**Background**
Hairdressers need a client's styling chair with a back, arms and a swivelling seat. Stylists work close round it, with both hands busy. They raise, lower and lock the chair by foot, with the client seated. Clients weigh 50 to 150 kg. We expect to make 1,500 chairs a year.

**Goals**
- Seat top no higher than 550 mm at its lowest, with at least 130 mm of lift.
- Full height in 20 foot movements or fewer, at no more than 200 N with a 150 kg client.
- Lowering takes no more than 350 N at the foot. From full height, the seat sinks in 3 to 8 s with clients of 75 to 150 kg.
- The foot effort that raises a heavy client must not let a light one down.
- The seat turns all the way round and locks by foot in any position, holding 30 N m.

**Constraints**
- Facing forward and at its lowest, the chair fits within 800 mm wide, 800 mm deep and 950 mm high.
- Mass no more than 45 kg, so that two people can move it.
- It stands loose on a level floor, with no cable or hose. Its foot is no higher than 20 mm at the outer edge, where the stylist's toes go.
- It carries 150 kg without yielding or tipping, also with the weight only 60 mm in from the seat's front and side edges.
- With the foot held down, the raised back takes the usual seating test load: 560 N rearward, 275 mm above the seat. Each arm takes 750 N downward.
- Hair clippings, water, dye and daily mopping. Ten clients a day for ten years.
- Factory cost aim: 600 dollars.

The designer's answer:

**What the loads come to**

I allow 23 kg for everything that rises with the client, so the lift carries 173 kg, or 1.7 kN. The worst seat load is a client perched on a front corner. With the weight 60 mm in from both edges, it acts about 310 mm from the column's axis and bends the column with 1,471 N × 0.31 m = 456 N m. The push on the raised back gives much the same at the column's foot: 560 N × 0.843 m = 472 N m. These two moments size the ram, the column and the base.

**Lifting a seated client by foot**

A gas spring that raises the heaviest client must push 1.7 kN. With a 50 kg client the load is only 73 kg, or 0.72 kN, so the seat would never sink. A foot-driven screw holds its height, but the client has to be wound down again, which won't happen in 8 s. A hydraulic ram with a foot pump raises any client in steps, holds on shut-in oil and sinks through a throttle. It also turns freely on its oil, which gives the swivel.

The ram is 28 mm in a 30 mm bore, so the pressure is 1,700 N / 707 mm² = 2.4 MPa. An 18 mm plunger with a 22.5 mm stroke lifts 22.5 × (18/30)² = 8.1 mm, and 18 strokes give about 146 mm. A 16 mm plunger would need 23.

**Fitting the pump under a low seat**

Ram, pump barrel and oil share one housing tube, 83 mm outside, with the barrel beside the ram's pressure tube. The pump stands in a well in the base, 75 mm below the top of the neck. Standing on the neck, it would put the seat at 565 mm instead of 490.

Two M8 tie bolts clamp the housing between head and block with about 12 kN each. The joint stays shut up to 24 kN × 20.3 mm (section modulus over area at the tube's end) = 487 N m. That is only 3% above the 472 N m, and the preload is estimated from a torque of 18 N m; friction can cut it by a quarter. A higher torque must be worked out for bolts, block threads and tube before release.

The ram is hard-chromed C45. The corner load bends it to 456 N m / 2,132 mm³ = 214 MPa. It runs in a bought PTFE-lined bush and, at its foot, on an acetal ring. A wiper in the cap keeps hair and water out.

**One pedal for three jobs**

The pedal pushes the plunger through a short rod. A pivot between ram and rod would leave a lever of at most 14.5 mm, which must swing through some 100° for the stroke. I put the pivot on the far side of the ram and let the pedal's yoke pass round it. The lever to the rod is then 52.5 mm and to the tread 292 mm, a ratio of 5.6. Oil and return spring need (611 + 100) N / 5.6 = 127 N; with friction I estimate 160 N.

To lower, the foot presses on past a polyurethane buffer. After 2 mm a groove in the plunger meets a port in the barrel, and a pin pushes the delivery ball open. Oil returns through a 0.9 mm throttle. The buffer must be firm enough to mark the end of pumping and soft enough for the 350 N limit, hence 80 Shore A.

To lock, a toe lifts the pedal. An eccentric on its shaft wedges a phenolic pad on the ram. Holding 30 N m at a 14 mm radius takes over 2 kN of friction, so a plain spring-loaded pad won't do. A slotted arm on the shaft sets the lock and takes up wear, and the pad is changed from behind.

**A foot to stand beside**

A five-legged star resists tipping only as far as the line between two feet. To match a ring of 297 mm radius it must be 734 mm across, with legs among the stylist's feet and corners that hold hair. I choose a smooth disc, 610 mm across and 15 mm high at the rim, on a rubber ring.

It is A356 aluminium, cast in a metal die, polished and chromed. The wall thickens 1 in 20 toward the neck, so that the rim freezes first and the neck feeds it.

**A back that stands clear of the seat**

Back and arms are one padded shell on two brackets, with an open gap above the seat for cleaning. The brackets are 16 mm S355, 27 mm wide at the root. Each takes half the back's moment, 560 N × 352 mm / 2 = 99 N m, nearly all as twist: about 60 MPa.

Inside the foam is a welded S355 frame: two bent 25 × 25 × 2 mm rails joined by 15 mm square posts and end plates. Two longer posts carry a strip high in the back. The height limit leaves room for a back that reaches 849 mm above the floor.

The seat is foam on 18 mm plywood, bolted to a 10 mm steel carrier. A socket under the carrier grips the ram by a 1:10 taper, and a tang on the ram takes the locked seat's torque.

**Making 1,500 a year**

The cost aim rules out large press and injection tools. The carrier is therefore one flat laser-cut plate and the pan under the seat is vacuum-formed ABS. Brackets are laser-cut, bent and welded to their saddles before chroming.

Head and block are turned and milled from aluminium bar. Ram, plunger and barrel are turned and ground. Pedal and shaft are investment-cast alloy steel, hardened and ground. The back's foam is moulded round the frame, whose tube ends are shut. Covers are vinyl-coated cloth, sewn from panels. Seals, bush, wiper, balls, zip and screws are bought in standard sizes.

**Putting it together**

1. Build the block with its valve, barrel and plunger. Add pressure tube, ram, housing and head, and tighten the tie bolts. Fill in the oil, and plug the filler with the ram raised.
2. Fit brake pad, pedal and shaft, and set the lock. Slide the lower casing on from below and the upper one from above, then put on the cap with its screw loose.
3. Fit the floor ring, and screw base to pump from below. Tighten the cap's screw, which clamps both casings on the base.
4. Weld, foam and cover the back. Glue the foam to the seat board, pull the cover over it and slide in the brackets. Then turn the cover's edge under and staple it.
5. Bolt on carrier, socket, pan and shell. Lower the top onto the ram and sit on it to seat the taper.

**Check against the brief**

- Seat height and lift: met, 490 mm (at most 550) and about 146 mm (at least 130).
- Foot movements: met, 18 (at most 20).
- Raising force: estimated 160 N; to be tested.
- Lowering force: estimated 245 to 280 N with 150 kg; to be tested.
- Sinking time: estimated 4 s with 150 kg and 6 s with 75 kg; to be tested. The empty chair may take half a minute, the price of a fixed throttle.
- Raising without lowering: to be tested, and narrow. A 150 kg client needs about 160 N to pump, and a 50 kg client starts down at about 167 N. A firmer buffer must widen the gap; the lowering force leaves about 70 N for it.
- Swivel: met, without end.
- Lock: missed. I estimate 30 N m with a dry pad at its set angle, which is marginal. An oily pad may hold only 24 N m, even with the pedal lifted further. Before release a second pad must face the first across the ram, to take the thrust that now goes into the slippery bush, and the two must hold 30 N m in a test on an oiled ram. Its seat is still to be worked out: the head's wall is only 3.35 mm thick there, with the pedal's yoke swinging past outside, and the pad must meet the ram before the bush takes the thrust, yet not drag as the chair rises. The model has only the first pad.
- Size: met, 724 × 686 × 849 mm (at most 800 × 800 × 950).
- Mass: met, 38 kg (at most 45).
- Free-standing, edge height: met, no cable or hose, 15 mm (at most 20).
- Tipping: met. The corner load lies 13 mm outside the floor ring: 150 kg × 13 mm against 38 kg × 297 mm.
- Carrying 150 kg: ram and housing stay below yield by calculation, the ram with 214 MPa against 305 for normalised C45, the tube's end with 24 kN / 245 mm² + 456 N m / 4,966 mm³ = 190 MPa against 355; the rest of the load path, from the base and its screws to the seat board, is to be load-tested.
- Back load: to be tested. Plain bending gives the long posts 280 N × 126.5 mm / 377 mm³ = 94 MPa. I estimate 135 MPa in the whole frame, and the welded feet may see more. A first frame must take 560 N before release, on a column with the higher preload.
- Arm load: to be tested.
- Seating of the taper: the ram's tang is eased to 23.5 mm across its round sides, to pass the socket's small end of 24.06 mm. At 24.3 mm, where the taper ends, it would jam there and hold the top up.
- Cleaning and ten years' duty: to be tested.
- Cost: not costed; makers' quotes must be added up against the 600 dollars. The flat carrier, vacuum-formed pan, stock tube and bought seals serve it.

design.py (build123d, millimetres) builds the pieces and their assembly, and ends with product, the parts list, where each made piece names the folder of its shop programs. Its other words: bodies: what moves as one, the first standing still; joins: how the copies of a body hold; joints: a tree, each at 0 in the pose drawn; holds_by: the pair that keeps a setting, or hand, or load; flexible: thin and springy; stops: copies that meet at the end of a range; followers: pushed along until they touch; springs: their two ends; cables: drawn only; order: each copy with the way it comes from, and how far; show: about six seconds of the product at work; pushed: stays until it is moved on; bends: pressed aside as the other moves; in_place: wound, tied or threaded where it sits; carries: the load of its use; yearly: how many are made in a year; spec: the ratings, loads, sizes and flows of such a product. Part 1 of 2:

FILE: design.py
"""Hydraulic salon styling chair, at its lowest. The sitter faces +x, the pedal points to +y."""
import functools
import math

from build123d import *


# Disc base
DISC_R, RIM_LOW, RIM_TOP, NECK_TOP = 305, 3.5, 15, 125
TRUMPET = [(302, RIM_TOP), (220, 20), (140, 28.5), (100, 37.5), (78, 48), (65, 60), (56, 73), (49.5, 88), (45.5, 105), (43.5, NECK_TOP)]  # r, z
HOLLOW = [(289.7, 8), (220, 8.5), (140, 13), (100, 20), (74, 29), (56, 38)]  # underside: the wall thickens 1 in 20 toward the neck, which feeds it as it freezes
RING_R, RING_W, RING_H, RING_ARC = 297, 8, 8, 359.8  # extruded rubber cord in a groove under the rim
RING_LIP, RING_LIP_R = 3, 3  # the groove's inner lip and its root: slim, so that the rim freezes before the wall that feeds it
BASE_PCD, WELL_D = 58, 83.8  # the pump stands in a well in the neck

# Column
COLUMN_D, CASING_WALL, CASING_EDGE, JOINT_Z, CASING_TOP, CAP_TOP = 86, 1, (0.3, 0.6), 250, 340, 343
CAP_GAP = 1.5  # the cap stands clear of the head, so that its screw clamps both casings on the base

PUMP_D, SPIGOT_D, SPIGOT_ROOT = 83.5, 80.4, 77.3
HOUSING_D, HOUSING_BORE, HOUSING_SEAT, HOUSING_SEAT_L = 83, 80, 80.5, 15  # drawn tube, bored at both ends for the seals
BLOCK_Z, BLOCK_STEP, BLOCK_H, SUMP = 50, 22, 34, 12
HEAD_Z, HEAD_STEP, DECK, HEAD_H, POCKET, TUBE_SEAT = 224, 14, 32, 111, 18, 18
TOWER_W, TOWER_BACK, CAP_SCREW_Y = 35, 36, -27
TIE_X, TIE_SEAT, TIE_L, FILL_AT, PASSAGE_D, PASSAGE_Z = 32, 22, 180, (-30.5, -13.5), 5, 15
CORD, GLAND_DEEP, GLAND_W = 2, 1.6, 2.7  # O-rings and their grooves
BLOCK_GLAND, TUBE_GLAND, HEAD_GLAND, RAM_GLAND, ROD_GLAND = 26, 27, 5, 23, 7
TUBE_D, TUBE_BORE, TUBE_L, SPILL_D, SPILL_H = 34, 30, 169.8, 1.5, 151
RECESS_D, RECESS_W, RECESS_RAMP = 32, 2, 3  # keeps the cup off the edge of the spill port
RAM_D, STUB_D, STUB_L, GUIDE_L, FOOT_H, LIFT = 28, 22, 18, 12, 12, 150
RAM_BORE, BUSH_D, BUSH_L = 28.3, 31, 30  # the ram runs in an ISO 3547 wrapped bush, clear of the head
WIPER_D, WIPER_H, WIPER_LIP, CAP_HOLE = 36, 5, 7, 32  # metal-cased rod wiper 28 x 36 x 5/7
TAPER_Z, TAPER_L, TAPER, TANG_W, TANG_L = 357, 36, 0.1, 16, 10  # 1:10 on the diameter
PLUNGER_Y, PLUNGER_D, LAND_L, STEM_D, COLLAR_D, COLLAR_T = 28.5, 18, 40, 16.5, 21.5, 3
ROD_D, ROD_ROOM, ROD_SINK, ROD_HEAD_T, ROD_FACE, SNAP_H, SNAP_WIRE = 10, 13, 4, 2.5, 12, 2, 0.8
STROKE, DRAIN_LAP, OVERTRAVEL = 22.5, 2, 3  # pumping, down to the buffer; into it, until the drain opens; and until the plunger bottoms
BARREL_D, BARREL_L, BARREL_FLATS, BARREL_STUB, NIPPLE_L, COPPER_T = 22, 74.5, 19, 14, 17, 1.5
VALVE_MOUTH, SPRING_POCKET_D, SPRING_POCKET = 10, 5.8, 6
BALL_D, SEAT_D, BALL_ROOM, DELIVERY_SEAT, INLET_SEAT, INLET_HOLE = 6, 4, 7, 2.5, 36, 45  # a tap on the ball coins each seat; drawn sharp
THROTTLE_D, THROTTLE_H, DRAIN_D = 0.9, 29, 2
PIN_D, PIN_SHOULDER, PIN_NECK, PIN_HEAD, PIN_SEAT, PIN_BORE, VALVE_LIFT, INLET_LIFT = 2, 2, 8, 10, 8, 3, 0.8, 1.5
RETURN_SPRING = dict(wire=2, outer=22.3, active_coils=12, free_length=100)  # slips over the plunger's land
DELIVERY_SPRING = dict(wire=0.5, outer=5.5, active_coils=14, free_length=30.5)
INLET_SPRING = dict(wire=0.3, outer=5, active_coils=8, free_length=15.2)

# Pedal
PIVOT_Y, PIVOT_Z, SHAFT_D, SHAFT_PLAY, SHAFT_FLAT, NOSE_R, NOSE_Z = -24, 278, 12, 0.06, 3.8, 8, 287
EYE_R, YOKE_W, YOKE_L, YOKE_GAP, YOKE_LEAN = 9, 48, 60, 35.6, 20
CAM_D, CAM_THROW, CAM_ANGLE, CAM_W, CAM_ROOT = 8.8, 1.5, 55, 19, 1
SETTER_R, SETTER_ANGLE, SETTER_ARC, SETTER_W, SETTER_T, SETTER_SLOT, SETTER_WASHER = 30, 30, 30, 13, 4, 6.6, 1.8  # the shaft's slotted arm
BRAKE_D, BRAKE_L, BRAKE_GAP, CRADLE_R, CRADLE_DROP, CRADLE_DEEP = 16, 6, 0.1, 5, 1.1, 1.2
ARM = [(24, 285, 308, 18), (50, 284, 307, 18), (85, 281, 303, 19), (120, 277.5, 297.5, 21), (175, 269, 284.5, 24), (228, 258.5, 269.5, 28), (256, 256.5, 261, 30)]  # y, low, high, width
TREAD_Y, TREAD_Z, TREAD_TILT, TREAD_D, TREAD_T = 268, 258.5, 15, 46, 6
PAD_D, PAD_H, LIP_H, LIP_ARC, PAD_STEM = 56, 10, 9, 200, 8
SLOT_W, SLOT_R, SLOT_LOW, SLOT_TOP, BUFFER_D = 21, 6, 240, 334, 18
BUFFER_SHORE = 80  # Shore A of the buffer's polyurethane tube

# Seat
CLOTH = 1
SEAT_PLAN = [(-239, 0), (-226, -83), (-176, -171), (-88, -233), (10, -264), (115, -280), (205, -286), (250, -283), (268, -260), (280, -140), (284, 0)]  # right half
HEM = [(411, 0), (406, 2), (404, 7)]  # z, inset from the plan
BORDER = [(411, 0), (427, 2.5), (443, 8), (458, 14.5), (474, 23)]
CROWN = [(474, 23), (479, 28), (483, 40), (486, 65), (488.5, 115), (490, 190)]
PAN = [(404, 32), (394, 50), (381, 85), (369, 140), (362.5, 195), (361, 230)]
PAN_T, PAN_RIM, PAN_HOLE = 2, 12, 50
BOARD_Z, BOARD_T, BOARD_INSET, TEE_NUT_T, HEM_INSET, STAPLE_INSET, STAPLES = 405, 18, 10, 1.5, 48, 41, 32
PAN_SCREWS = [(x, s * y) for x, y in ((-173, 137), (20, 244), (240, 253)) for s in (-1, 1)]
BOARD_BOLTS = [(x, s * y) for x, y in ((120, 50), (-120, 32)) for s in (-1, 1)]
CARRIER_PLAN = [(140, -70), (20, -80), (-30, -170), (-92, -146), (-88, -72), (-140, -50)]  # right half
CARRIER_T, FLANGE_D, FLANGE_T, HUB_D, SOCKET_PCD, WASHER_T = 10, 76, 9, 44, 60, 2

# Brackets: each lies in an upright plane through the column
BRACKET_ANGLE, BRACKET_T, BRACKET_ROOT_W, BRACKET_TOP_W, BLADE_FROM = 111, 16, 27, 32, 48
BRACKET_START, BEND_AT, BEND_R, BRACKET_H, BRACKET_BOLTS = 90, 182, 90, 104, (105, 147)
WINDOW_R, WINDOW_Z = 237.3, 24  # where it comes through the border
PLATE_R, PLATE_L, PLATE_W, PLATE_PITCH, SADDLE_T, PLATE_T = 267, 90, 30, 64, 8, 10

# Back shell, from the middle of the back to the right arm's tip
SHELL = [  # bottom seam, top seam, (thickness at the bottom, width of the top band, its rise)
    ((-279, 0, 500), (-380, 0, 807), (56, 64, 41)),
    ((-268, -105, 499), (-358, -135, 788), (56, 68, 41)),
    ((-216, -199, 498), (-274, -257, 729), (57, 72, 44)),
    ((-118, -268, 498), (-150, -330, 684), (58, 76, 34)),
    ((5, -299, 501), (0, -355, 669), (56, 74, 20)),
    ((135, -314, 507), (140, -360, 671), (53, 66, 8)),
    ((285, -320, 519), (285, -353, 681), (48, 54, 2)),
]
BELLY = (26, 2, 10, 1)  # fullness of outer face, top band, inner face and bottom band, at the back
CURL, TUCK = 7, 0.05  # how the cloth rounds into a seam
THREAD_D, STITCH_GAP = 0.8, 4  # top-stitching, beside the seams
ZIP_W, ZIP_T = 6.5, 2
ARM_TIP = [(5.6, 0, 0), (5.78, 0, 0.5), (5.88, 0, 3), (5.94, 0.2, 6.5), (5.98, 1.3, 10.5), (6, 2.5, 13)]  # row, drawn in, dropped

RAIL, RAIL_WALL, RAIL_CORNER, RAIL_ARC, RAIL_ARM = 25, 2, 2, 170, 250
LOWER_R, UPPER_R, UPPER_Z, TOP_R, TOP_Z, TOP_T, TOP_ARC = 274, 307, 626, 342, 765, 5, 54
POST, POST_WALL, BACK_POST_ANGLE, ARM_POST_AT, END_T = 15, 2, 22, 140, 4

# Worked out from the sizes above
BLOCK_TOP, RAM_Z = BLOCK_Z + BLOCK_H, BLOCK_Z + SUMP + FOOT_H
BARREL_Z = BLOCK_TOP + COPPER_T
BARREL_TOP = BARREL_Z + BARREL_L
PLUNGER_Z = BARREL_TOP - LAND_L
PLUNGER_L, BARREL_FLOOR = HEAD_Z - PLUNGER_Z, PLUNGER_Z - STROKE - OVERTRAVEL - BARREL_Z
ROD_Z, CAP_Z = HEAD_Z - ROD_SINK, HEAD_Z + HEAD_H + CAP_GAP
ROD_L, HOUSING_L = NOSE_Z - NOSE_R - ROD_Z, HEAD_Z + HEAD_STEP - BLOCK_Z - BLOCK_STEP
BUFFER_H = ROD_Z + ROD_L - ROD_HEAD_T - STROKE - HEAD_Z - POCKET
BALL_DROP = math.sqrt(BALL_D**2 - SEAT_D**2) / 2
DELIVERY_Z, INLET_Z = BARREL_Z + DELIVERY_SEAT - BALL_DROP, PLUNGER_Z + INLET_SEAT - BALL_DROP
PIN_TIP = DELIVERY_Z + BALL_D / 2 + STROKE + OVERTRAVEL - VALVE_LIFT - PLUNGER_Z
DRAIN_H = PLUNGER_Z + THROTTLE_H - STROKE - DRAIN_LAP - DRAIN_D - BARREL_Z
RECESS = [(TUBE_BORE, SPILL_H - RECESS_W / 2 - RECESS_RAMP), (RECESS_D, SPILL_H - RECESS_W / 2), (RECESS_D, SPILL_H + RECESS_W / 2), (TUBE_BORE, SPILL_H + RECESS_W / 2 + RECESS_RAMP)]
BRAKE_Y = PIVOT_Y + CAM_THROW * math.cos(math.radians(CAM_ANGLE)) + CAM_D / 2 + 0.02
BRAKE_AXIS = -BRAKE_Y - BRAKE_GAP  # from the floor of the pad's cradle to the axis of its hollow face
TANG_D = RAM_D - 0.1 - TAPER * TAPER_L - 0.8  # eased, to pass the socket's small end
CARRIER_Z, SADDLE_Z = BOARD_Z - CARRIER_T, BOARD_Z + BRACKET_H
LOWER_Z = SADDLE_Z + SADDLE_T + PLATE_T + RAIL / 2
UP, DOWN = (Align.CENTER, Align.CENTER, Align.MIN), (Align.CENTER, Align.CENTER, Align.MAX)


def on_circle(d, count=4):
    return [(p.position.X, p.position.Y) for p in PolarLocations(d / 2, count, 45)]


def both_sides(half):
    return [*half, *((x, -y) for x, y in reversed(half) if y)]


def turned(*profile):
    """A round body about Z, from its outline as (diameter, z)."""
    with BuildPart() as body:
        with BuildSketch(Plane.XZ):
            Polygon(*[(d / 2, z) for d, z in profile], align=None)
        revolve(axis=Axis.Z)
    return body.part


def ring(outer, inner, height):
    return turned((inner, 0), (outer, 0), (outer, height), (inner, height))


def gland(d, z, root=None):
    """An O-ring's groove in the profile of a bore, or of a spigot down to that root."""
    root = root or d + 2 * GLAND_DEEP
    return [(d, z), (root, z), (root, z + GLAND_W), (d, z + GLAND_W)]


def drilled(d, depth):
    """A blind hole down from the origin, with the drill's point."""
    return turned((0, 0), (d, 0), (d, -depth), (0, -depth - 0.18 * d))


def tapped(d, pitch, thread, depth):
    return turned((0, 0), (d, 0), (d, -thread), (d - pitch, -thread), (d - pitch, -depth), (0, -depth - 0.18 * (d - pitch)))


# ---------------------------------------------------------------- base and column

def make_base(stock=0):
    well = WELL_D / 2 - stock
    with BuildPart() as base:
        with BuildSketch(Plane.XZ) as outline:
            with BuildLine():
                Spline(*TRUMPET)
                Polyline(TRUMPET[-1], *([(TRUMPET[-1][0] - 0.1, NECK_TOP + stock)] if stock else []), (well, NECK_TOP + stock), (well - stock, BLOCK_Z + stock), (0, BLOCK_Z + stock), (0, HOLLOW[-1][1]), HOLLOW[-1])
                Spline(*HOLLOW)
                inner, outer = RING_R - RING_W / 2, RING_R + RING_W / 2
                Polyline(HOLLOW[0], (inner - RING_LIP, RIM_LOW), (inner - 0.1, RIM_LOW), (inner + 0.1, RING_H), (outer - 0.1, RING_H), (outer + 0.1, RIM_LOW), (DISC_R, RIM_LOW), (DISC_R - 0.3, RIM_TOP - 2))
                RadiusArc((DISC_R - 0.3, RIM_TOP - 2), TRUMPET[0], -3)
            make_face()
            fillet(outline.vertices().sort_by_distance(HOLLOW[0])[0], RING_LIP_R)
        revolve(axis=Axis.Z)
        if not stock:
            with Locations(*on_circle(BASE_PCD)):
                Hole(4.5, NECK_TOP)
    return base.part


def make_floor_ring():
    with BuildPart() as cord:
        with BuildSketch(Plane.XZ):
            with Locations((RING_R, RING_H / 2)):
                Rectangle(RING_W, RING_H)
        revolve(axis=Axis.Z, revolution_arc=RING_ARC)
    return cord.part


def casing(low, high):
    bore, end, edge, length = COLUMN_D - 2 * CASING_WALL, COLUMN_D - 2 * CASING_EDGE[0], CASING_EDGE[1], high - low
    with BuildPart() as tube:
        add(turned((bore, 0), (end, 0), (COLUMN_D, edge), (COLUMN_D, length - edge), (end, length), (bore, length)))
        with BuildSketch(Plane.XZ):
            with Locations((0, (SLOT_LOW + SLOT_TOP) / 2 - low)):
                RectangleRounded(SLOT_W, SLOT_TOP - SLOT_LOW, SLOT_R)
        extrude(amount=-COLUMN_D, mode=Mode.SUBTRACT)
    return tube.part


def make_lower_casing():
    return casing(NECK_TOP, JOINT_Z)


def make_upper_casing():
    return casing(JOINT_Z, CASING_TOP)


def make_cap():
    spigot, high = CASING_TOP - CAP_Z, CAP_TOP - CAP_Z
    with BuildPart() as cap:
        add(turned((WIPER_D, 0), (PUMP_D, 0), (PUMP_D, spigot), (COLUMN_D, spigot), (COLUMN_D, high), (CAP_HOLE, high), (CAP_HOLE, WIPER_H), (WIPER_D, WIPER_H)))
        fillet(cap.edges().group_by(Axis.Z)[-1].sort_by(SortBy.LENGTH)[-1], 2.5)
        with Locations((0, CAP_SCREW_Y, high)):  # for an ISO 10642 M5 screw
            CounterSinkHole(2.75, 5.6, counter_sink_angle=90)
    return cap.part


# ---------------------------------------------------------------- pump

def make_block():
    with BuildPart() as block:
        add(turned((0, 0), (PUMP_D - 2, 0), (PUMP_D, 1), (PUMP_D, BLOCK_STEP), (SPIGOT_D, BLOCK_STEP), *gland(SPIGOT_D, BLOCK_GLAND, SPIGOT_ROOT), (SPIGOT_D, BLOCK_H - 1), (SPIGOT_D - 2, BLOCK_H),
                   (TUBE_D, BLOCK_H), *gland(TUBE_D, TUBE_GLAND)[::-1], (TUBE_D, BLOCK_STEP), (TUBE_BORE, BLOCK_STEP), (TUBE_BORE, SUMP), (0, SUMP)))
        with Locations((0, PLUNGER_Y, BLOCK_H)):  # M14 x 1.5 for the barrel, over the delivery valve's room
            Hole(BARREL_STUB / 2, NIPPLE_L + 2)
            Hole((BARREL_STUB - 1.5) / 2, BLOCK_H - SUMP)
            Hole(SPRING_POCKET_D / 2, BLOCK_H - SUMP + SPRING_POCKET)  # holds its spring upright
        with Locations((-TIE_X, 0, BLOCK_H), (TIE_X, 0, BLOCK_H)):
            add(tapped(8, 1.25, 20, 24), mode=Mode.SUBTRACT)
        with Locations(*[Pos(x, y) * Rot(180, 0, 0) for x, y in on_circle(BASE_PCD)]):
            add(tapped(8, 1.25, 19, 23), mode=Mode.SUBTRACT)
        with Locations(Pos(0, -PUMP_D / 2, PASSAGE_Z) * Rot(90, 0, 0)):  # oil passage from valve to ram, plugged M8 x 1
            add(tapped(8, 1, 11, 14), mode=Mode.SUBTRACT)
            add(drilled(PASSAGE_D, PUMP_D / 2 + PLUNGER_Y - 3), mode=Mode.SUBTRACT)
    return block.part


def make_head():
    with BuildPart() as head:
        add(turned((0, 0), (SPIGOT_D - 2, 0), (SPIGOT_D, 1), *gland(SPIGOT_D, HEAD_GLAND, SPIGOT_ROOT), (SPIGOT_D, HEAD_STEP), (PUMP_D, HEAD_STEP), (PUMP_D, DECK), (0, DECK)))
        with BuildSketch(Plane.XY.offset(DECK)) as tower:  # guides the ram and carries the pedal's shaft
            Circle(TOWER_W / 2)
            Rectangle(TOWER_W, TOWER_BACK, align=(Align.CENTER, Align.MAX))
            fillet(tower.vertices().group_by(Axis.Y)[0], 3)
        extrude(amount=HEAD_H - DECK)
        add(turned((0, 0), (TUBE_D + 2, 0), (TUBE_D, 2), (TUBE_D, TUBE_SEAT), (RAM_BORE, TUBE_SEAT), *gland(RAM_BORE, RAM_GLAND, RAM_D + 2 * GLAND_DEEP), (RAM_BORE, HEAD_H - BUSH_L),
                   (BUSH_D, HEAD_H - BUSH_L), (BUSH_D, HEAD_H - 1), (BUSH_D + 0.7, HEAD_H), (0, HEAD_H)), mode=Mode.SUBTRACT)
        with BuildSketch(Plane.XY.offset(POCKET)):  # room for buffer and pedal
            SlotCenterPoint((0, PLUNGER_Y + SLOT_W), (0, PLUNGER_Y), SLOT_W)
        extrude(amount=DECK - POCKET, mode=Mode.SUBTRACT)
        with Locations((0, PLUNGER_Y)):
            add(turned((0, 0), (ROD_D, 0), *gland(ROD_D, ROD_GLAND), (ROD_D, POCKET), (0, POCKET)), mode=Mode.SUBTRACT)
        with Locations((-TIE_X, 0, DECK), (TIE_X, 0, DECK)):
            CounterBoreHole(4.25, 7, DECK - TIE_SEAT, DECK)
        with Locations((*FILL_AT, DECK)):  # filler, M8 x 1: takes 0.46 litres of ISO VG 32 oil, and is plugged with the ram raised
            add(tapped(8, 1, 11, 14), mode=Mode.SUBTRACT)
            Hole(2.5, DECK)
        with Locations((0, CAP_SCREW_Y, HEAD_H)):
            add(tapped(5, 0.8, 14, 17), mode=Mode.SUBTRACT)
        with Locations((0, PIVOT_Y, PIVOT_Z - HEAD_Z)):
            Cylinder(SHAFT_D / 2, TOWER_W, rotation=(0, 90, 0), mode=Mode.SUBTRACT)
            Cylinder(BRAKE_D / 2, -2 * PIVOT_Y, rotation=(90, 0, 0), mode=Mode.SUBTRACT)  # the brake pad's window; the pad is changed from behind
    return head.part


def make_housing_tube():
    end = [(HOUSING_D, 0), (HOUSING_SEAT + 0.6, 0), (HOUSING_SEAT, 1.2), (HOUSING_SEAT, HOUSING_SEAT_L), (HOUSING_BORE, HOUSING_SEAT_L + 1)]
    return turned(*end, *[(d, HOUSING_L - z) for d, z in reversed(end)])


def make_pressure_tube():
    d = TUBE_D - 0.1
    with BuildPart() as tube:
        add(turned((TUBE_BORE, 0), (d - 1, 0), (d, 1.5), (d, TUBE_L - 1.5), (d - 1, TUBE_L), (TUBE_BORE + 1.4, TUBE_L), (TUBE_BORE, TUBE_L - 2), *RECESS[::-1]))
        with Locations((0, 0, SPILL_H)):  # the cup uncovers the recess 4 short of the top stop, and more oil only spills back
            Cylinder(SPILL_D / 2, TUBE_D, rotation=(90, 0, 0), align=UP, mode=Mode.SUBTRACT)
    return tube.part


def make_ram():
    d, cone = RAM_D - 0.1, TAPER_Z - RAM_Z  # its hard chrome brings it to 28 f7
    with BuildPart() as ram:
        add(turned((0, 0), (STUB_D - 2, 0), (STUB_D - 0.05, 1), (STUB_D - 0.05, STUB_L), (d, STUB_L), (d, cone), (d - TAPER * TAPER_L, cone + TAPER_L), (TANG_D, cone + TAPER_L),
                   (TANG_D, cone + TAPER_L + TANG_L), (0, cone + TAPER_L + TANG_L)))
        with Locations(Pos(0, 0, cone + TAPER_L)), GridLocations(0, 2 * TANG_W, 1, 2):  # the tang takes the locked swivel's torque to the carrier
            Box(RAM_D, TANG_W, TANG_L, align=UP, mode=Mode.SUBTRACT)
        add(Rot(180, 0, 0) * tapped(6, 1, 14, 18), mode=Mode.SUBTRACT)
    return ram.part


def make_guide_ring():
    return ring(TUBE_BORE - 0.1, STUB_D - 0.1, GUIDE_L)


def make_ram_foot():
    return turned((11, 0), (STUB_D, 0), (RAM_D, FOOT_H - 3), (RAM_D, FOOT_H), (6.6, FOOT_H), (6.6, 7), (11, 7))

def make_barrel():
    with BuildPart() as barrel:  # nipple M14 x 1.5, with the delivery ball's seat inside
        add(turned((BALL_ROOM, 2 - NIPPLE_L), (VALVE_MOUTH, -NIPPLE_L), (BARREL_STUB - 2, -NIPPLE_L), (BARREL_STUB, 1 - NIPPLE_L), (BARREL_STUB, -3), (BARREL_STUB - 2.3, -3), (BARREL_STUB - 2.3, 0),
                   (BARREL_D, 0), (BARREL_D, BARREL_L), (PLUNGER_D, BARREL_L), (PLUNGER_D, BARREL_FLOOR), (SEAT_D, BARREL_FLOOR), (SEAT_D, DELIVERY_SEAT), (BALL_ROOM, DELIVERY_SEAT)))
        with Locations((-BARREL_FLATS / 2 - 2, 0), (BARREL_FLATS / 2 + 2, 0)):  # spanner flats
            Box(4, BARREL_D, BARREL_FLOOR - 2, align=UP, mode=Mode.SUBTRACT)
        with Locations((0, 0, DRAIN_H)):  # drain port, for lowering
            Cylinder(DRAIN_D / 2, BARREL_D, rotation=(0, 90, 0), align=UP, mode=Mode.SUBTRACT)
    return barrel.part

def make_plunger():
    d, low, high = PLUNGER_D - 0.03, THROTTLE_H - DRAIN_D / 2, THROTTLE_H + DRAIN_D / 2
    with BuildPart() as plunger:
        add(turned((PIN_SEAT, 0), (d - 1, 0), (d, 0.5), (d, low), (d - 1.5, low), (d - 1.5, high), (d, high), (d, LAND_L), (STEM_D, LAND_L), (STEM_D, PLUNGER_L - COLLAR_T),
                   (COLLAR_D, PLUNGER_L - COLLAR_T), (COLLAR_D, PLUNGER_L), (ROD_ROOM, PLUNGER_L), (ROD_ROOM, PLUNGER_L - ROD_SINK), (0, PLUNGER_L - ROD_SINK),
                   (0, INLET_SEAT), (BALL_ROOM, INLET_SEAT), (BALL_ROOM, PIN_NECK + PIN_HEAD), (PIN_SEAT, PIN_NECK + PIN_HEAD)))
        add(Rot(180, 0, 0) * drilled(SEAT_D, INLET_HOLE + 3), mode=Mode.SUBTRACT)
        with Locations((0, 0, INLET_HOLE)):  # oil comes in here, and down past the inlet ball
            Cylinder(SEAT_D / 2, PLUNGER_D, rotation=(0, 90, 0), mode=Mode.SUBTRACT)
        with Locations((0, 0, THROTTLE_H)):  # meets the barrel's drain port past the end of the pumping stroke
            Cylinder(THROTTLE_D / 2, PLUNGER_D, rotation=(0, 90, 0), align=UP, mode=Mode.SUBTRACT)
    return plunger.part


def make_push_rod():
    d, neck = ROD_D - 0.1, ROD_L - ROD_HEAD_T
    with BuildPart() as rod:  # stands loose in the plunger's top, so barrel and head need not be in line; its head lands flat on the buffer
        add(turned((0, 0), (d - 1, 0), (d, 0.8), (d, neck), (BUFFER_D, neck), (BUFFER_D, neck + 1), (ROD_FACE, ROD_L), (0, ROD_L)))
        fillet(rod.edges().filter_by_position(Axis.Z, neck - 0.1, neck + 0.1).sort_by(SortBy.LENGTH)[0], 0.5)
        with Locations((0, 0, SNAP_H)):  # groove for a DIN 7993 A10 ring
            Torus(ROD_D / 2 + 0.1, SNAP_WIRE / 2 + 0.1, mode=Mode.SUBTRACT)
    return rod.part


def make_release_pin():
    d, top = PIN_SEAT + 0.04, PIN_NECK + PIN_HEAD
    with BuildPart() as pin:  # its knurled head is pressed home on a shoulder in the plunger; drawn plain
        add(turned((0, PIN_TIP), (PIN_D, PIN_TIP), (PIN_D, PIN_SHOULDER), (BALL_D - 0.5, PIN_SHOULDER),  # the shoulder lies inside the plunger, so oil passes it with the plunger bottomed
                   (BALL_D - 0.5, PIN_NECK), (d, PIN_NECK), (d, top - 1), (d - 0.6, top), (0, top)))
        add(Pos(0, 0, top) * drilled(PIN_BORE, top - PIN_SHOULDER - 1.5), mode=Mode.SUBTRACT)
        with Locations((0, 0, (PIN_SHOULDER + PIN_NECK) / 2)):
            Cylinder(1.25, d, rotation=(0, 90, 0), mode=Mode.SUBTRACT)
    return pin.part


def under_ball(spring):
    """How far below a ball's centre the end coil of its spring lies."""
    return math.sqrt(BALL_D**2 - (spring["outer"] - 2 * spring["wire"]) ** 2) / 2


RETURN_ENDS = (BARREL_TOP, HEAD_Z - COLLAR_T)
DELIVERY_ENDS = (BLOCK_Z + SUMP - SPRING_POCKET, DELIVERY_Z - under_ball(DELIVERY_SPRING))
INLET_ENDS = (PLUNGER_Z + PIN_NECK + PIN_HEAD, INLET_Z - under_ball(INLET_SPRING))


def coil(spring, ends):
    return ring(spring["outer"], spring["outer"] - 2 * spring["wire"], ends[1] - ends[0])


def make_return_spring():
    return coil(RETURN_SPRING, RETURN_ENDS)


def make_delivery_spring():
    return coil(DELIVERY_SPRING, DELIVERY_ENDS)


def make_inlet_spring():
    return coil(INLET_SPRING, INLET_ENDS)


# ---------------------------------------------------------------- pedal and lock

PIVOT = Pos(0, PIVOT_Y, PIVOT_Z)
TREAD = Pos(0, TREAD_Y - PIVOT_Y, TREAD_Z - PIVOT_Z) * Rot(-TREAD_TILT, 0, 0)
SETTER = Rot(SETTER_ANGLE, 0, 0) * Pos(YOKE_W / 2, SETTER_R) * Rot(0, 90, 0)  # where the shaft's arm is screwed to the pedal's cheek


def yoke_gap():
    """The room between the pedal's cheeks; its end leans, to clear the head when the pedal is lifted."""
    with BuildPart() as gap:
        with BuildSketch(Plane.XY.rotated((-YOKE_LEAN, 0, 0))):
            SlotCenterPoint((0, -40), (0, 0.5 - PIVOT_Y), YOKE_GAP)
        extrude(amount=60, both=True)
    return gap.part


def pedal_blank():
    """The pedal before its gap and holes, about its pivot."""
    root, low, high = PLUNGER_Y - PIVOT_Y, ARM[0][1] - PIVOT_Z, ARM[0][2] - PIVOT_Z
    with BuildPart() as pedal:
        with BuildSketch(Plane.YZ):  # yoke
            Polygon((-4, 4), (4, -4), (root - 20, low + 0.5), (YOKE_L, low + 3), (YOKE_L - 6, high - 1), (root - 20, high - 1), align=None)
            Polygon((0, -EYE_R + 1), (root - 20, low + 0.5), (root - 20, high - 1), (-4, EYE_R - 2), align=None)
            Circle(EYE_R)
        extrude(amount=YOKE_W / 2, both=True)
        with BuildSketch():
            SlotCenterPoint((0, 0), (0, YOKE_L - 0.5 - YOKE_W / 2), YOKE_W)
        extrude(amount=50, both=True, mode=Mode.INTERSECT)
        for y, under, over, wide in ARM:
            with BuildSketch(Plane.XZ.offset(PIVOT_Y - y)):
                with Locations((0, (under + over) / 2 - PIVOT_Z)):
                    RectangleRounded(wide, over - under, 0.42 * min(wide, over - under))
        loft()
        fillet(pedal.edges(Select.NEW).filter_by_position(Axis.Z, low + 3, high - 2).filter_by_position(Axis.Y, root, YOKE_L), 2)
        with Locations((0, root, NOSE_Z - PIVOT_Z)):  # nose that bears on the push rod
            Cylinder(NOSE_R, ROD_FACE - 1, rotation=(0, 90, 0))
        with Locations(TREAD):
            Cylinder(TREAD_D / 2, TREAD_T, align=DOWN)
    return pedal.part


def make_pedal():
    with BuildPart() as pedal:
        add(pedal_blank())
        add(yoke_gap(), mode=Mode.SUBTRACT)
        Cylinder(SHAFT_D / 2, YOKE_W, rotation=(0, 90, 0), mode=Mode.SUBTRACT)
        with Locations(SETTER):  # M6
            Hole(3, YOKE_W / 2)
        with Locations(TREAD):
            Hole(PAD_STEM / 2, TREAD_T + 1)
    return pedal.part


def make_pedal_pad():
    r = PAD_D / 2
    with BuildPart() as pad:
        with BuildSketch(Plane.XZ):  # dome
            with BuildLine():
                Polyline((r - 0.3, 1), (r, 0), (PAD_STEM / 2, 0), (PAD_STEM / 2, -TREAD_T), (PAD_STEM / 2 + 0.8, -TREAD_T), (PAD_STEM / 2 - 1, -TREAD_T - 2.5), (0, -TREAD_T - 2.5), (0, PAD_H))
                TangentArc((0, PAD_H), (r - 0.3, 1), tangent=(1, 0))
            make_face()
        revolve(axis=Axis.Z)
        with BuildSketch(Plane.XZ.rotated((0, 0, 90 - LIP_ARC / 2))):  # lip round the pedal's tip
            Polygon((TREAD_D / 2 + 0.1, 0), (TREAD_D / 2 + 0.3, -LIP_H), (r - 2.5, -LIP_H), (r, 0), align=None)
        revolve(axis=Axis.Z, revolution_arc=LIP_ARC)
    return pad.part


def make_pedal_shaft(stock=0):
    """Its eccentric lies toward +y. The arm's slot turns it against the pedal, which sets the lock and takes up wear: 0.6 at the pad."""
    with BuildPart() as shaft:
        Cylinder((SHAFT_D - SHAFT_PLAY) / 2 + stock, YOKE_W, rotation=(0, 90, 0))
        chamfer(shaft.edges().sort_by(Axis.X)[0], 0.5 + stock)
        with BuildSketch():  # the eccentric that presses the brake pad on the ram, too flat to run back
            with Locations((0, CAM_THROW + CAM_D / 2 + stock)):
                RectangleRounded(CAM_W, CAM_D, CAM_ROOT - stock, align=(Align.CENTER, Align.MIN))
        revolve(axis=Axis((0, CAM_THROW, 0), (1, 0, 0)), mode=Mode.SUBTRACT)
        with Locations(Rot(CAM_ANGLE, 0, 0) * Pos(-CAM_W / 2 + CAM_ROOT, SHAFT_FLAT)):  # flat on the far journal's idle side, which lets it pass the pad
            Box(YOKE_W, SHAFT_D, SHAFT_D, align=(Align.MAX, Align.MIN, Align.CENTER), mode=Mode.SUBTRACT)
        with BuildSketch(Plane.YZ.offset(YOKE_W / 2)):  # arm
            with BuildLine():
                arc = CenterArc((0, 0), SETTER_R, CAM_ANGLE + SETTER_ANGLE - SETTER_ARC / 2, SETTER_ARC)
                Polyline(arc @ 1, (0, 0), arc @ 0)
            make_face()
            offset(amount=SETTER_W / 2)
            SlotArc(arc, SETTER_SLOT, mode=Mode.SUBTRACT)
        extrude(amount=SETTER_T)
    return shaft.part


def make_brake_pad():
    with BuildPart() as pad:
        with Locations((0, 0, -CRADLE_DEEP)):
            Cylinder((BRAKE_D - 0.3) / 2, CRADLE_DEEP + BRAKE_L, align=UP)
        with Locations((0, CRADLE_DROP, -CRADLE_R)):  # cradle that spreads the eccentric's thrust
            Cylinder(CRADLE_R, 2 * BRAKE_D, rotation=(0, 90, 0), mode=Mode.SUBTRACT)
        with Locations((0, 0, BRAKE_AXIS)):
            Cylinder((RAM_D - 0.1) / 2, 2 * BRAKE_D, rotation=(90, 0, 0), mode=Mode.SUBTRACT)
    return pad.part


def make_buffer():
    return ring(BUFFER_D, ROD_D + 1, BUFFER_H)  # it ends the pumping stroke, and yields to a firmer tread, which opens the drain


# ---------------------------------------------------------------- seat

def seat_outline(z, inset, seam=False):
    """The seat's plan at height z above the floor, drawn in by inset; seam tucks it in at the rear."""
    (rear, _), (front, _), half = SEAT_PLAN[0], SEAT_PLAN[-1], max(-y for _, y in SEAT_PLAN)
    plan = both_sides([(rear + 1, 0), (rear + 0.2, -3), (rear + 0.1, -9), (rear + 1.5, -28), *SEAT_PLAN[1:]] if seam else SEAT_PLAN)
    plan.append(plan[0])
    run = [sum(map(math.dist, plan[:k], plan[1:k + 1])) for k in range(len(plan))]
    points = [Vector(x - inset * (2 * x - front - rear) / (front - rear), y * (1 - inset / half), z - BOARD_Z) for x, y in plan]
    return Face(Wire([Edge.make_spline(points if seam else points[:-1], periodic=not seam, parameters=run)]))


def cushion(levels, depth=0, seam=False):
    """A body through the seat's outlines at these levels, or the one that lies a depth inside it; both begin at the first level."""
    profile = Edge.make_spline([Vector(inset, z) for z, inset in levels])
    count, way = 6 + round(profile.length / 12), math.copysign(1, levels[-1][0] - levels[0][0])
    outlines = []
    for k in range(count + 1):
        point, tangent = profile @ (k / count), profile % (k / count)
        point += Vector(depth / abs(tangent.Y), 0) if k == 0 or seam else Vector(tangent.Y, -tangent.X) * way * depth
        outlines.append(seat_outline(point.Y, point.X, seam))
    with BuildPart() as body:
        loft(outlines)
    return body.part


BRACKETS = [Rot(0, 0, side * BRACKET_ANGLE) for side in (-1, 1)]
SLOT_FROM, BOARD_SLOT_W = BRACKET_START - 6, BRACKET_ROOT_W + 2


def make_seat_top():
    with BuildPart() as top:
        add(cushion(CROWN))
        add(cushion(CROWN, CLOTH), mode=Mode.SUBTRACT)
    return top.part


def windows(floor, less=0):
    """Where the brackets come through the border."""
    with BuildPart() as holes:
        with BuildSketch(*[Plane(place * Pos(WINDOW_R + 10, 0, floor)) for place in BRACKETS]):
            RectangleRounded(20 - less, BRACKET_ROOT_W + 3 - less, 1)
        extrude(amount=100)
    return holes.part


def make_seat_border():
    with BuildPart() as border:
        add(cushion(BORDER, seam=True))
        add(cushion(BORDER, CLOTH, seam=True), mode=Mode.SUBTRACT)
        add(windows(WINDOW_Z), mode=Mode.SUBTRACT)
    return border.part


def make_seat_hem():
    with BuildPart() as hem:  # turned under the board and stapled
        add(cushion(HEM))
        add(cushion(HEM, CLOTH), mode=Mode.SUBTRACT)
        extrude(seat_outline(BOARD_Z, HEM_INSET), 5, both=True, mode=Mode.SUBTRACT)
        with Locations(*PAN_SCREWS):
            Hole(2, 2 * CLOTH)
    return hem.part


def seat_pad():
    """The foam's outside."""
    with BuildPart() as pad:
        add(cushion(BORDER + CROWN[1:], CLOTH))
        loft([pad.faces().sort_by(Axis.Z)[0], seat_outline(BOARD_Z + 2, 3.5)])
    return pad.part


def seat_recess():
    """Room in the foam for the board and the brackets."""
    with BuildPart() as room:
        loft([seat_outline(BOARD_Z - 1, BOARD_INSET - 0.6), seat_outline(BOARD_Z + BOARD_T, BOARD_INSET)])
        with BuildSketch(*[Plane(place * Pos(BEND_AT + 55, 0, -1)) for place in BRACKETS]):
            RectangleRounded(80, BRACKET_TOP_W, 4)
        extrude(amount=46, taper=2)
    return room.part


def make_seat_foam():
    with BuildPart() as foam:
        add(seat_pad())
        add(seat_recess(), mode=Mode.SUBTRACT)
    return foam.part


def board_plan():
    with BuildSketch() as plan:
        add(seat_outline(BOARD_Z, BOARD_INSET))
        with Locations(*[place * Pos(SLOT_FROM + 100, 0) for place in BRACKETS]):
            RectangleRounded(200, BOARD_SLOT_W, 6.5, mode=Mode.SUBTRACT)
    return plan.sketch


def make_seat_board():
    with BuildPart() as board:
        extrude(board_plan(), BOARD_T, dir=(0, 0, 1))
        with Locations(*[(x, y, BOARD_T) for x, y in BOARD_BOLTS]):
            CounterBoreHole(5, 11.5, TEE_NUT_T)
        with Locations(*[(x, y, BOARD_T) for x, y in PAN_SCREWS]):
            Hole(1.25)
    return board.part


def make_pan():
    with BuildPart() as pan:
        add(Pos(0, 0, -PAN_T) * cushion(PAN))
        extrude(seat_outline(PAN[0][0], PAN_RIM), PAN_T, dir=(0, 0, -1))  # rim
        add(cushion(PAN), mode=Mode.SUBTRACT)
        Hole(PAN_HOLE / 2, 100)
        with Locations(*PAN_SCREWS):
            Hole(2, 10)
    return pan.part


LEG_BOLTS = [tuple((place * Pos(r, 0)).position)[:2] for place in BRACKETS for r in BRACKET_BOLTS]


def carrier_plan():
    with BuildSketch() as plan:
        Polygon(*both_sides(CARRIER_PLAN)[::-1], align=None)
        fillet(plan.vertices(), 12)
        with Locations(*BOARD_BOLTS, *LEG_BOLTS):
            Circle(4.5, mode=Mode.SUBTRACT)
        RectangleRounded(TANG_D + 1.5, TANG_W + 0.5, 1.5, mode=Mode.SUBTRACT)
    return plan.sketch


def make_carrier():
    with BuildPart() as carrier:
        extrude(carrier_plan(), CARRIER_T)
        with Locations(*on_circle(SOCKET_PCD)):
            Hole(4)
    return carrier.part


def make_socket():
    d, high = RAM_D - 0.14, CARRIER_Z - TAPER_Z
    with BuildPart() as socket:  # its 1:10 taper wedges on the ram
        add(turned((d, 0), (HUB_D, 0), (HUB_D, high - FLANGE_T), (FLANGE_D, high - FLANGE_T), (FLANGE_D, high), (d - TAPER * high, high)))
        with Locations(*on_circle(SOCKET_PCD)):
            Hole(4.5)
    return socket.part


# ---------------------------------------------------------------- brackets

def make_bracket():
    leg, inner = BRACKET_START - BEND_AT, BEND_R - BRACKET_T
    top = Vector(BEND_R - BRACKET_T / 2, 0, BRACKET_H)
    root = Vector(0, 0, BEND_R) + Vector(0, 0, -top.X).rotate(Axis.Y, -BLADE_FROM)
    with BuildPart() as bracket:
        with BuildSketch(Plane.XZ):
            with BuildLine():
                FilletPolyline((leg, 0), (BEND_R, 0), (BEND_R, BRACKET_H), radius=BEND_R)
                FilletPolyline((leg, BRACKET_T), (inner, BRACKET_T), (inner, BRACKET_H), radius=inner)
                Line((leg, 0), (leg, BRACKET_T))
                Line((inner, BRACKET_H), (BEND_R, BRACKET_H))
            make_face()
        extrude(amount=BRACKET_TOP_W, both=True)
        with BuildSketch(Plane(root, x_dir=top - root, z_dir=(top - root).cross(Vector(0, 1, 0)))):  # the blade widens toward its top
            Polygon(*both_sides([(-2 * BEND_R, -BRACKET_ROOT_W / 2), (0, -BRACKET_ROOT_W / 2), ((top - root).length + 3, -BRACKET_TOP_W / 2)]), align=None)
        extrude(amount=2 * BEND_R, both=True, mode=Mode.INTERSECT)
        with Locations(*[(r - BEND_AT, 0) for r in BRACKET_BOLTS]):
            Hole(4, BRACKET_T)
    return bracket.part


def plate_plan(hole=0):
    with BuildSketch() as plan:
        RectangleRounded(PLATE_W, PLATE_L, 5)
        if hole:
            with GridLocations(0, PLATE_PITCH, 1, 2):
                Circle(hole / 2, mode=Mode.SUBTRACT)
    return plan.sketch


def plate(thickness, hole=0):
    with BuildPart() as flat:
        extrude(plate_plan(hole), thickness)
    return flat.part


def make_saddle():
    return plate(SADDLE_T, 9)  # welded on the bracket's top


def make_tapped_plate():
    return plate(PLATE_T, 8)


# ---------------------------------------------------------------- back frame

def square_tube(side, wall, hollow):
    with BuildSketch() as section:
        Rectangle(side, side)  # the foam's room for it has square corners
        if hollow:
            fillet(section.vertices(), RAIL_CORNER)
            Rectangle(side - 2 * wall, side - 2 * wall, mode=Mode.SUBTRACT)
    return section.sketch


ARMS = [Rot(0, 0, 180 + side * RAIL_ARC / 2) for side in (1, -1)]  # x outward where each arm begins


def rail(r, hollow=True):
    with BuildPart() as tube:
        with BuildSketch(Plane(ARMS[1] * Pos(r, 0) * Rot(90, 0, 0))):
            add(square_tube(RAIL, RAIL_WALL, hollow))
        revolve(axis=Axis.Z, revolution_arc=RAIL_ARC)
        for end in tube.faces().filter_by(GeomType.PLANE).filter_by(lambda f: abs(f.normal_at().Z) < 0.1):
            extrude(end, RAIL_ARM)
    return tube.part


def make_lower_rail():
    return rail(LOWER_R)


def make_upper_rail():
    return rail(UPPER_R)


POST_SPAN = (UPPER_R - LOWER_R, UPPER_Z - LOWER_Z - RAIL)  # outward, upward
BACK_POST_SPAN = (TOP_R - UPPER_R, TOP_Z - UPPER_Z - RAIL / 2)


def post(span, hollow=True):
    """A tube along Z, mitred alike at both ends to stand leaning between level faces."""
    length, lean = math.hypot(*span), math.degrees(math.atan2(*span))
    with BuildPart() as tube:
        extrude(square_tube(POST, POST_WALL, hollow), 2 * length, both=True)
        split(bisect_by=Plane(Rot(0, -lean, 0)), keep=Keep.TOP)
        split(bisect_by=Plane(Pos(0, 0, length) * Rot(0, -lean, 0)), keep=Keep.BOTTOM)
    return tube.part


def make_post():
    return post(POST_SPAN)


def make_back_post():
    return post(BACK_POST_SPAN)


def make_top_strip():
    with BuildPart() as strip:
        with BuildSketch():
            SlotArc(CenterArc((0, 0), TOP_R, 180 - TOP_ARC / 2, TOP_ARC), POST + 7)
        extrude(amount=TOP_T)
    return strip.part


def make_end_plate():
    out, up, r = UPPER_R - LOWER_R, UPPER_Z - LOWER_Z, RAIL / 2 + 2
    with BuildPart() as tie:  # ties the rails together and shuts their ends
        with BuildSketch() as plan:
            Polygon((-r, -r), (r, -r), (out + r, up - r), (out + r, up + r), (out - r, up + r), (-r, r), align=None)
            fillet(plan.vertices(), 2)
        extrude(amount=END_T)
    return tie.part


def leaning(r, z, span):
    return Pos(r, 0, z + RAIL / 2) * Rot(0, math.degrees(math.atan2(*span)), 0)


REAR = [Rot(0, 0, 180 + side * BACK_POST_ANGLE) for side in (1, -1)]
POSTS = [place * leaning(LOWER_R, LOWER_Z, POST_SPAN) for place in (*REAR, *BRACKETS, ARMS[0] * Pos(0, ARM_POST_AT), ARMS[1] * Pos(0, -ARM_POST_AT))]
BACK_POSTS = [place * leaning(UPPER_R, UPPER_Z, BACK_POST_SPAN) for place in REAR]
END_PLATES = [arm * Pos(LOWER_R, y, LOWER_Z) * Rot(90, 0, 0) for arm, y in zip(ARMS, (RAIL_ARM + END_T, -RAIL_ARM))]

SADDLES = [place * Pos(PLATE_R, 0, SADDLE_Z) for place in BRACKETS]
TAPPED_PLATES = [place * Pos(0, 0, SADDLE_T) for place in SADDLES]
SHELL_BOLTS = [place * Pos(0, side * PLATE_PITCH / 2) for place in SADDLES for side in (-1, 1)]


def frame_body():
    """The welded frame as the foam meets it."""
    members = ((rail(LOWER_R, False), [Pos(0, 0, LOWER_Z)]), (rail(UPPER_R, False), [Pos(0, 0, UPPER_Z)]), (post(POST_SPAN, False), POSTS), (post(BACK_POST_SPAN, False), BACK_POSTS),
               (make_top_strip(), [Pos(0, 0, TOP_Z)]), (make_end_plate(), END_PLATES), (plate(PLATE_T), TAPPED_PLATES))
    with BuildPart() as frame:
        for body, places in members:
            add([place * body for place in places])
    return frame.part


# ---------------------------------------------------------------- back shell

OUTER, TOP, INNER, BOTTOM = range(4)
MIDDLE = [(k / 2, 0, 0) for k in range(1, 11)] + [(5.3, 0, 0)]
HALF_WAY = [(row, 0, 0) for row in (0, 0.018, 0.05, 0.12, 0.26)] + MIDDLE + ARM_TIP

ALL_ROUND = [(-row, *rest) for row, *rest in reversed(MIDDLE + ARM_TIP)] + [(0, 0, 0)] + MIDDLE + ARM_TIP


@functools.cache
def shell_lines():
    """Smooth curves through the three columns of SHELL, from the left tip to the right one."""
    left = [((a[0], -a[1], a[2]), (b[0], -b[1], b[2]), sizes) for a, b, sizes in SHELL[:0:-1]]
    return [Edge.make_spline([Vector(row[k]) for row in left + SHELL], parameters=list(range(-len(left), len(SHELL)))) for k in range(3)]


def shell_seams(row, drop=0):
    """The four seams of the shell's section at a row: outer bottom, outer top, inner top, inner bottom; and its plane, x up and y inward."""
    low, high, sizes = (Vector(line.geom_adaptor().Value(row)) for line in shell_lines())
    inward = Vector(0, 0, 1).cross(Vector(shell_lines()[1].geom_adaptor().DN(row, 1))).normalized()
    normal = (high - low).cross(inward).normalized()
    up = inward.cross(normal)
    high -= (high - low).normalized() * drop
    return [low, high, high + inward * sizes.Y + up * sizes.Z, low + inward * sizes.X], Plane(low, x_dir=up, z_dir=normal)


def shell_poles(station, side, depth=CLOTH):
    """One side of a section, from seam to seam, as the poles of its curve at a depth under the cloth's face."""
    row, drawn_in, drop = station
    seams, axes = shell_seams(row, drop)
    before, way, after = ((seams[(k + 1) % 4] - seams[k % 4]).normalized() for k in (side - 1, side, side + 1))
    first, last = (before + way).normalized(), (way + after).normalized()
    out = [v.cross(axes.z_dir) for v in (first, first, way, way, way, way, last, last)]
    start, end = seams[side], seams[(side + 1) % 4]
    knees = start + (first + out[0] * TUCK) * CURL, end - (last - out[-1] * TUCK) * CURL
    belly = out[2] * BELLY[side] * ((seams[1] - seams[0]).length / 320) ** 1.5
    a, b = (knees[0] + (knees[1] - knees[0]) * share + belly for share in (0.36, 0.64))
    poles = [start, knees[0], knees[0] + (a - knees[0]).normalized() * CURL, a, b, knees[1] + (b - knees[1]).normalized() * CURL, knees[1], end]
    return [pole - v * (depth + drawn_in) for pole, v in zip(poles, out)]


def shell_section(station, depth=CLOTH):
    return Face(Wire([Edge.make_bezier(*shell_poles(station, side, depth)) for side in range(4)]))


def facing(station, side):
    """The way a panel looks, in a section."""
    axes = shell_seams(station[0], station[2])[1]
    return (-axes.y_dir, axes.x_dir, (axes.y_dir + axes.x_dir / 4).normalized(), -axes.x_dir)[side]


def panel(side, stations):
    """One panel of the cover, as it lies on the foam; its edges fall away into the seams."""
    sections, steps = [], [k / 14 for k in range(15)]
    for station in stations:
        back, way = Edge.make_bezier(*shell_poles(station, side)), facing(station, side)
        curve, row = back.geom_adaptor(), station[0]
        thick = CLOTH * (min(1, 0.35 + 15 * row, 0.55 + 4 * (ARM_TIP[-1][0] - row)) if side == OUTER else 1)
        face = Edge.make_spline([Vector(curve.Value(t)) + way * thick / math.hypot(way.cross(Vector(curve.DN(t, 1)).normalized()).length, 0.3) for t in steps], parameters=steps)
        sections.append(Face(Wire([face, Edge.make_line(face @ 1, back @ 1), back, Edge.make_line(back @ 0, face @ 0)])))
    with BuildPart() as cloth:
        loft(sections)
    return cloth.part


def saddle_rooms():
    with BuildPart() as rooms:  # the saddles lie sunk in the shell's underside
        with BuildSketch(*[Plane(place) for place in TAPPED_PLATES]):
            RectangleRounded(PLATE_W + 1, PLATE_L + 1, 5)
        extrude(amount=-35, taper=-2)
    return rooms.part


def make_outer_panel_right():
    return panel(OUTER, HALF_WAY)


def make_outer_panel_left():
    return mirror(make_outer_panel_right(), Plane.XZ)


def make_inner_panel_right():
    return panel(INNER, HALF_WAY)


def make_inner_panel_left():
    return mirror(make_inner_panel_right(), Plane.XZ)


def make_top_band():
    return panel(TOP, ALL_ROUND)


def make_bottom_band():
    with BuildPart() as band:
        add(panel(BOTTOM, ALL_ROUND))
        add(saddle_rooms(), mode=Mode.SUBTRACT)
    return band.part


def make_zip():
    sections = []
    for station in ALL_ROUND[4:-4]:
        (seam, knee, *_), (proud, *_) = (shell_poles(station, BOTTOM, depth) for depth in (0.2, 0.2 - ZIP_T))
        half = (knee - seam).normalized() * ZIP_W / 2
        sections.append(Face(Wire.make_polygon([seam - half, seam + half, proud + half, proud - half])))
    with BuildPart() as chain:  # closes the cover between bottom band and inner panels
        loft(sections)
    return chain.part


def arm_plane(side):
    """The front of an arm, with its z pointing forward on the right arm and backward on the left."""
    axes = shell_seams(side * ARM_TIP[-1][0], ARM_TIP[-1][2])[1]
    return Plane(axes.origin, x_dir=axes.y_dir, z_dir=-axes.z_dir)


def make_arm_front():
    with BuildPart() as front:
        extrude(arm_plane(1).to_local_coords(shell_section(ARM_TIP[-1], 0)), CLOTH, dir=(0, 0, 1))
    return front.part


def back_pad():
    """The foam's outside."""
    with BuildPart() as pad:
        loft([shell_section(station) for station in ALL_ROUND])
        add(saddle_rooms(), mode=Mode.SUBTRACT)
    return pad.part


def make_back_foam():
    with BuildPart() as foam:  # moulded round the frame
        add(back_pad())
        add(frame_body(), mode=Mode.SUBTRACT)
    return foam.part


# ---------------------------------------------------------------- bought parts

def screw(d, length, head, key, key_top):
    """A socket screw that points down, with the head's outline as (diameter, z)."""
    with BuildPart() as body:
        add(turned((0, -length), (d - 1, -length), (d, 0.5 - length), *head, (0, key_top)))
        with BuildSketch(Plane.XY.offset(key_top)):
            RegularPolygon(key / 2, 6, major_radius=False)
        extrude(amount=-0.6 * key, mode=Mode.SUBTRACT)
    return body.part


def cap_screw(d, length):
    head, key = {6: (10, 5), 8: (13, 6)}[d]
    return screw(d, length, [(d, 0), (head, 0), (head, 0.9 * d), (head - 0.2 * d, d)], key, d)


def button_screw(length):
    return screw(8, length, [(8, 0), (14, 0), (14, 0.7), (12.6, 2), (10, 3.4), (6.4, 4.4)], 5, 4.4)


def make_cap_screw():
    return screw(5, 20, [(5, -3.1), (11.2, 0)], 3, 0)


def make_pan_screw():
    return turned((0, -16), (0.7, -16), (3.5, -13.2), (3.5, 0), (6.6, 0), (6.6, 1.7), (4.5, 2.9), (0, 2.9))


def make_plug():
    return screw(8, 8, [(8, 0)], 4, 0)


def o_ring(bore):
    return Torus((bore + CORD) / 2, CORD / 2)


def make_cup():
    return turned((26, 2.75), (24.4, 5), (23, 5), (22, 4.1), (22.4, 2), (22.2, 0), (29.6, 0), (29.6, 2), (30, 4.1), (29, 5), (27.6, 5))


def make_bush():
    return turned((RAM_D, 0), (BUSH_D - 0.7, 0), (BUSH_D, 1), (BUSH_D, BUSH_L - 1), (BUSH_D - 0.7, BUSH_L), (RAM_D, BUSH_L))  # without its joint


def make_wiper():
    lip = RAM_D - 0.4
    return turned((RAM_D + 2, 0), (WIPER_D, 0), (WIPER_D, WIPER_H), (CAP_HOLE - 0.4, WIPER_H), (RAM_D + 1, WIPER_LIP), (lip, WIPER_LIP), (RAM_D + 2, WIPER_H - 2))


def make_snap_ring():
    return Torus(ROD_D / 2, SNAP_WIRE / 2, major_angle=337)


def make_seal_lip():
    return turned((8.7, 0.3), (9.1, -0.15), (10, 0), (10, 1), (9.1, 1.15), (8.7, 0.7))


def make_tee_nut():
    return turned((8, -13.5), (9.8, -13.5), (9.8, 0), (22, 0), (22, TEE_NUT_T), (8, TEE_NUT_T))  # without the prongs that bite into the wood


STAPLE_CROWN, STAPLE_LEG, STAPLE_T, STAPLE_W = 12.8, 8, 0.65, 0.95  # type 80 upholstery staple


def make_staple():
    middle, tip = (STAPLE_CROWN - STAPLE_T) / 2, STAPLE_T - STAPLE_LEG
    top = (Align.CENTER, Align.MAX)
    with BuildPart() as staple:
        with BuildSketch(Plane.XZ):
            with Locations((0, STAPLE_T)):
                RectangleRounded(STAPLE_CROWN, 2 * STAPLE_LEG, 1.2 * STAPLE_T, align=top)
            RectangleRounded(STAPLE_CROWN - 2 * STAPLE_T, 3 * STAPLE_LEG, 0.4 * STAPLE_T, align=top, mode=Mode.SUBTRACT)
            with Locations((0, tip + STAPLE_T)):
                Rectangle(2 * STAPLE_CROWN, 3 * STAPLE_LEG, align=top, mode=Mode.SUBTRACT)  # ends the legs
            for x in (-middle, middle):
                with BuildLine():
                    Polyline((x - STAPLE_T / 2, tip + STAPLE_T), (x, tip), (x + STAPLE_T / 2, tip + STAPLE_T), close=True)
                make_face()  # chisel point
        extrude(amount=STAPLE_W / 2, both=True)
    return staple.part


if __name__ == "__main__":
    FLIP, ON_BOARD = Rot(180, 0, 0), Pos(0, 0, BOARD_Z)
    staple_line = seat_outline(BOARD_Z, STAPLE_INSET).outer_wire()
    staple_places = [ON_BOARD * Plane(staple_line @ (u := (k + 0.5) / STAPLES) - Vector(0, 0, CLOTH), staple_line % u, (0, 0, -1)).location for k in range(STAPLES)]
    in_line = lambda z: Pos(0, PLUNGER_Y, z)
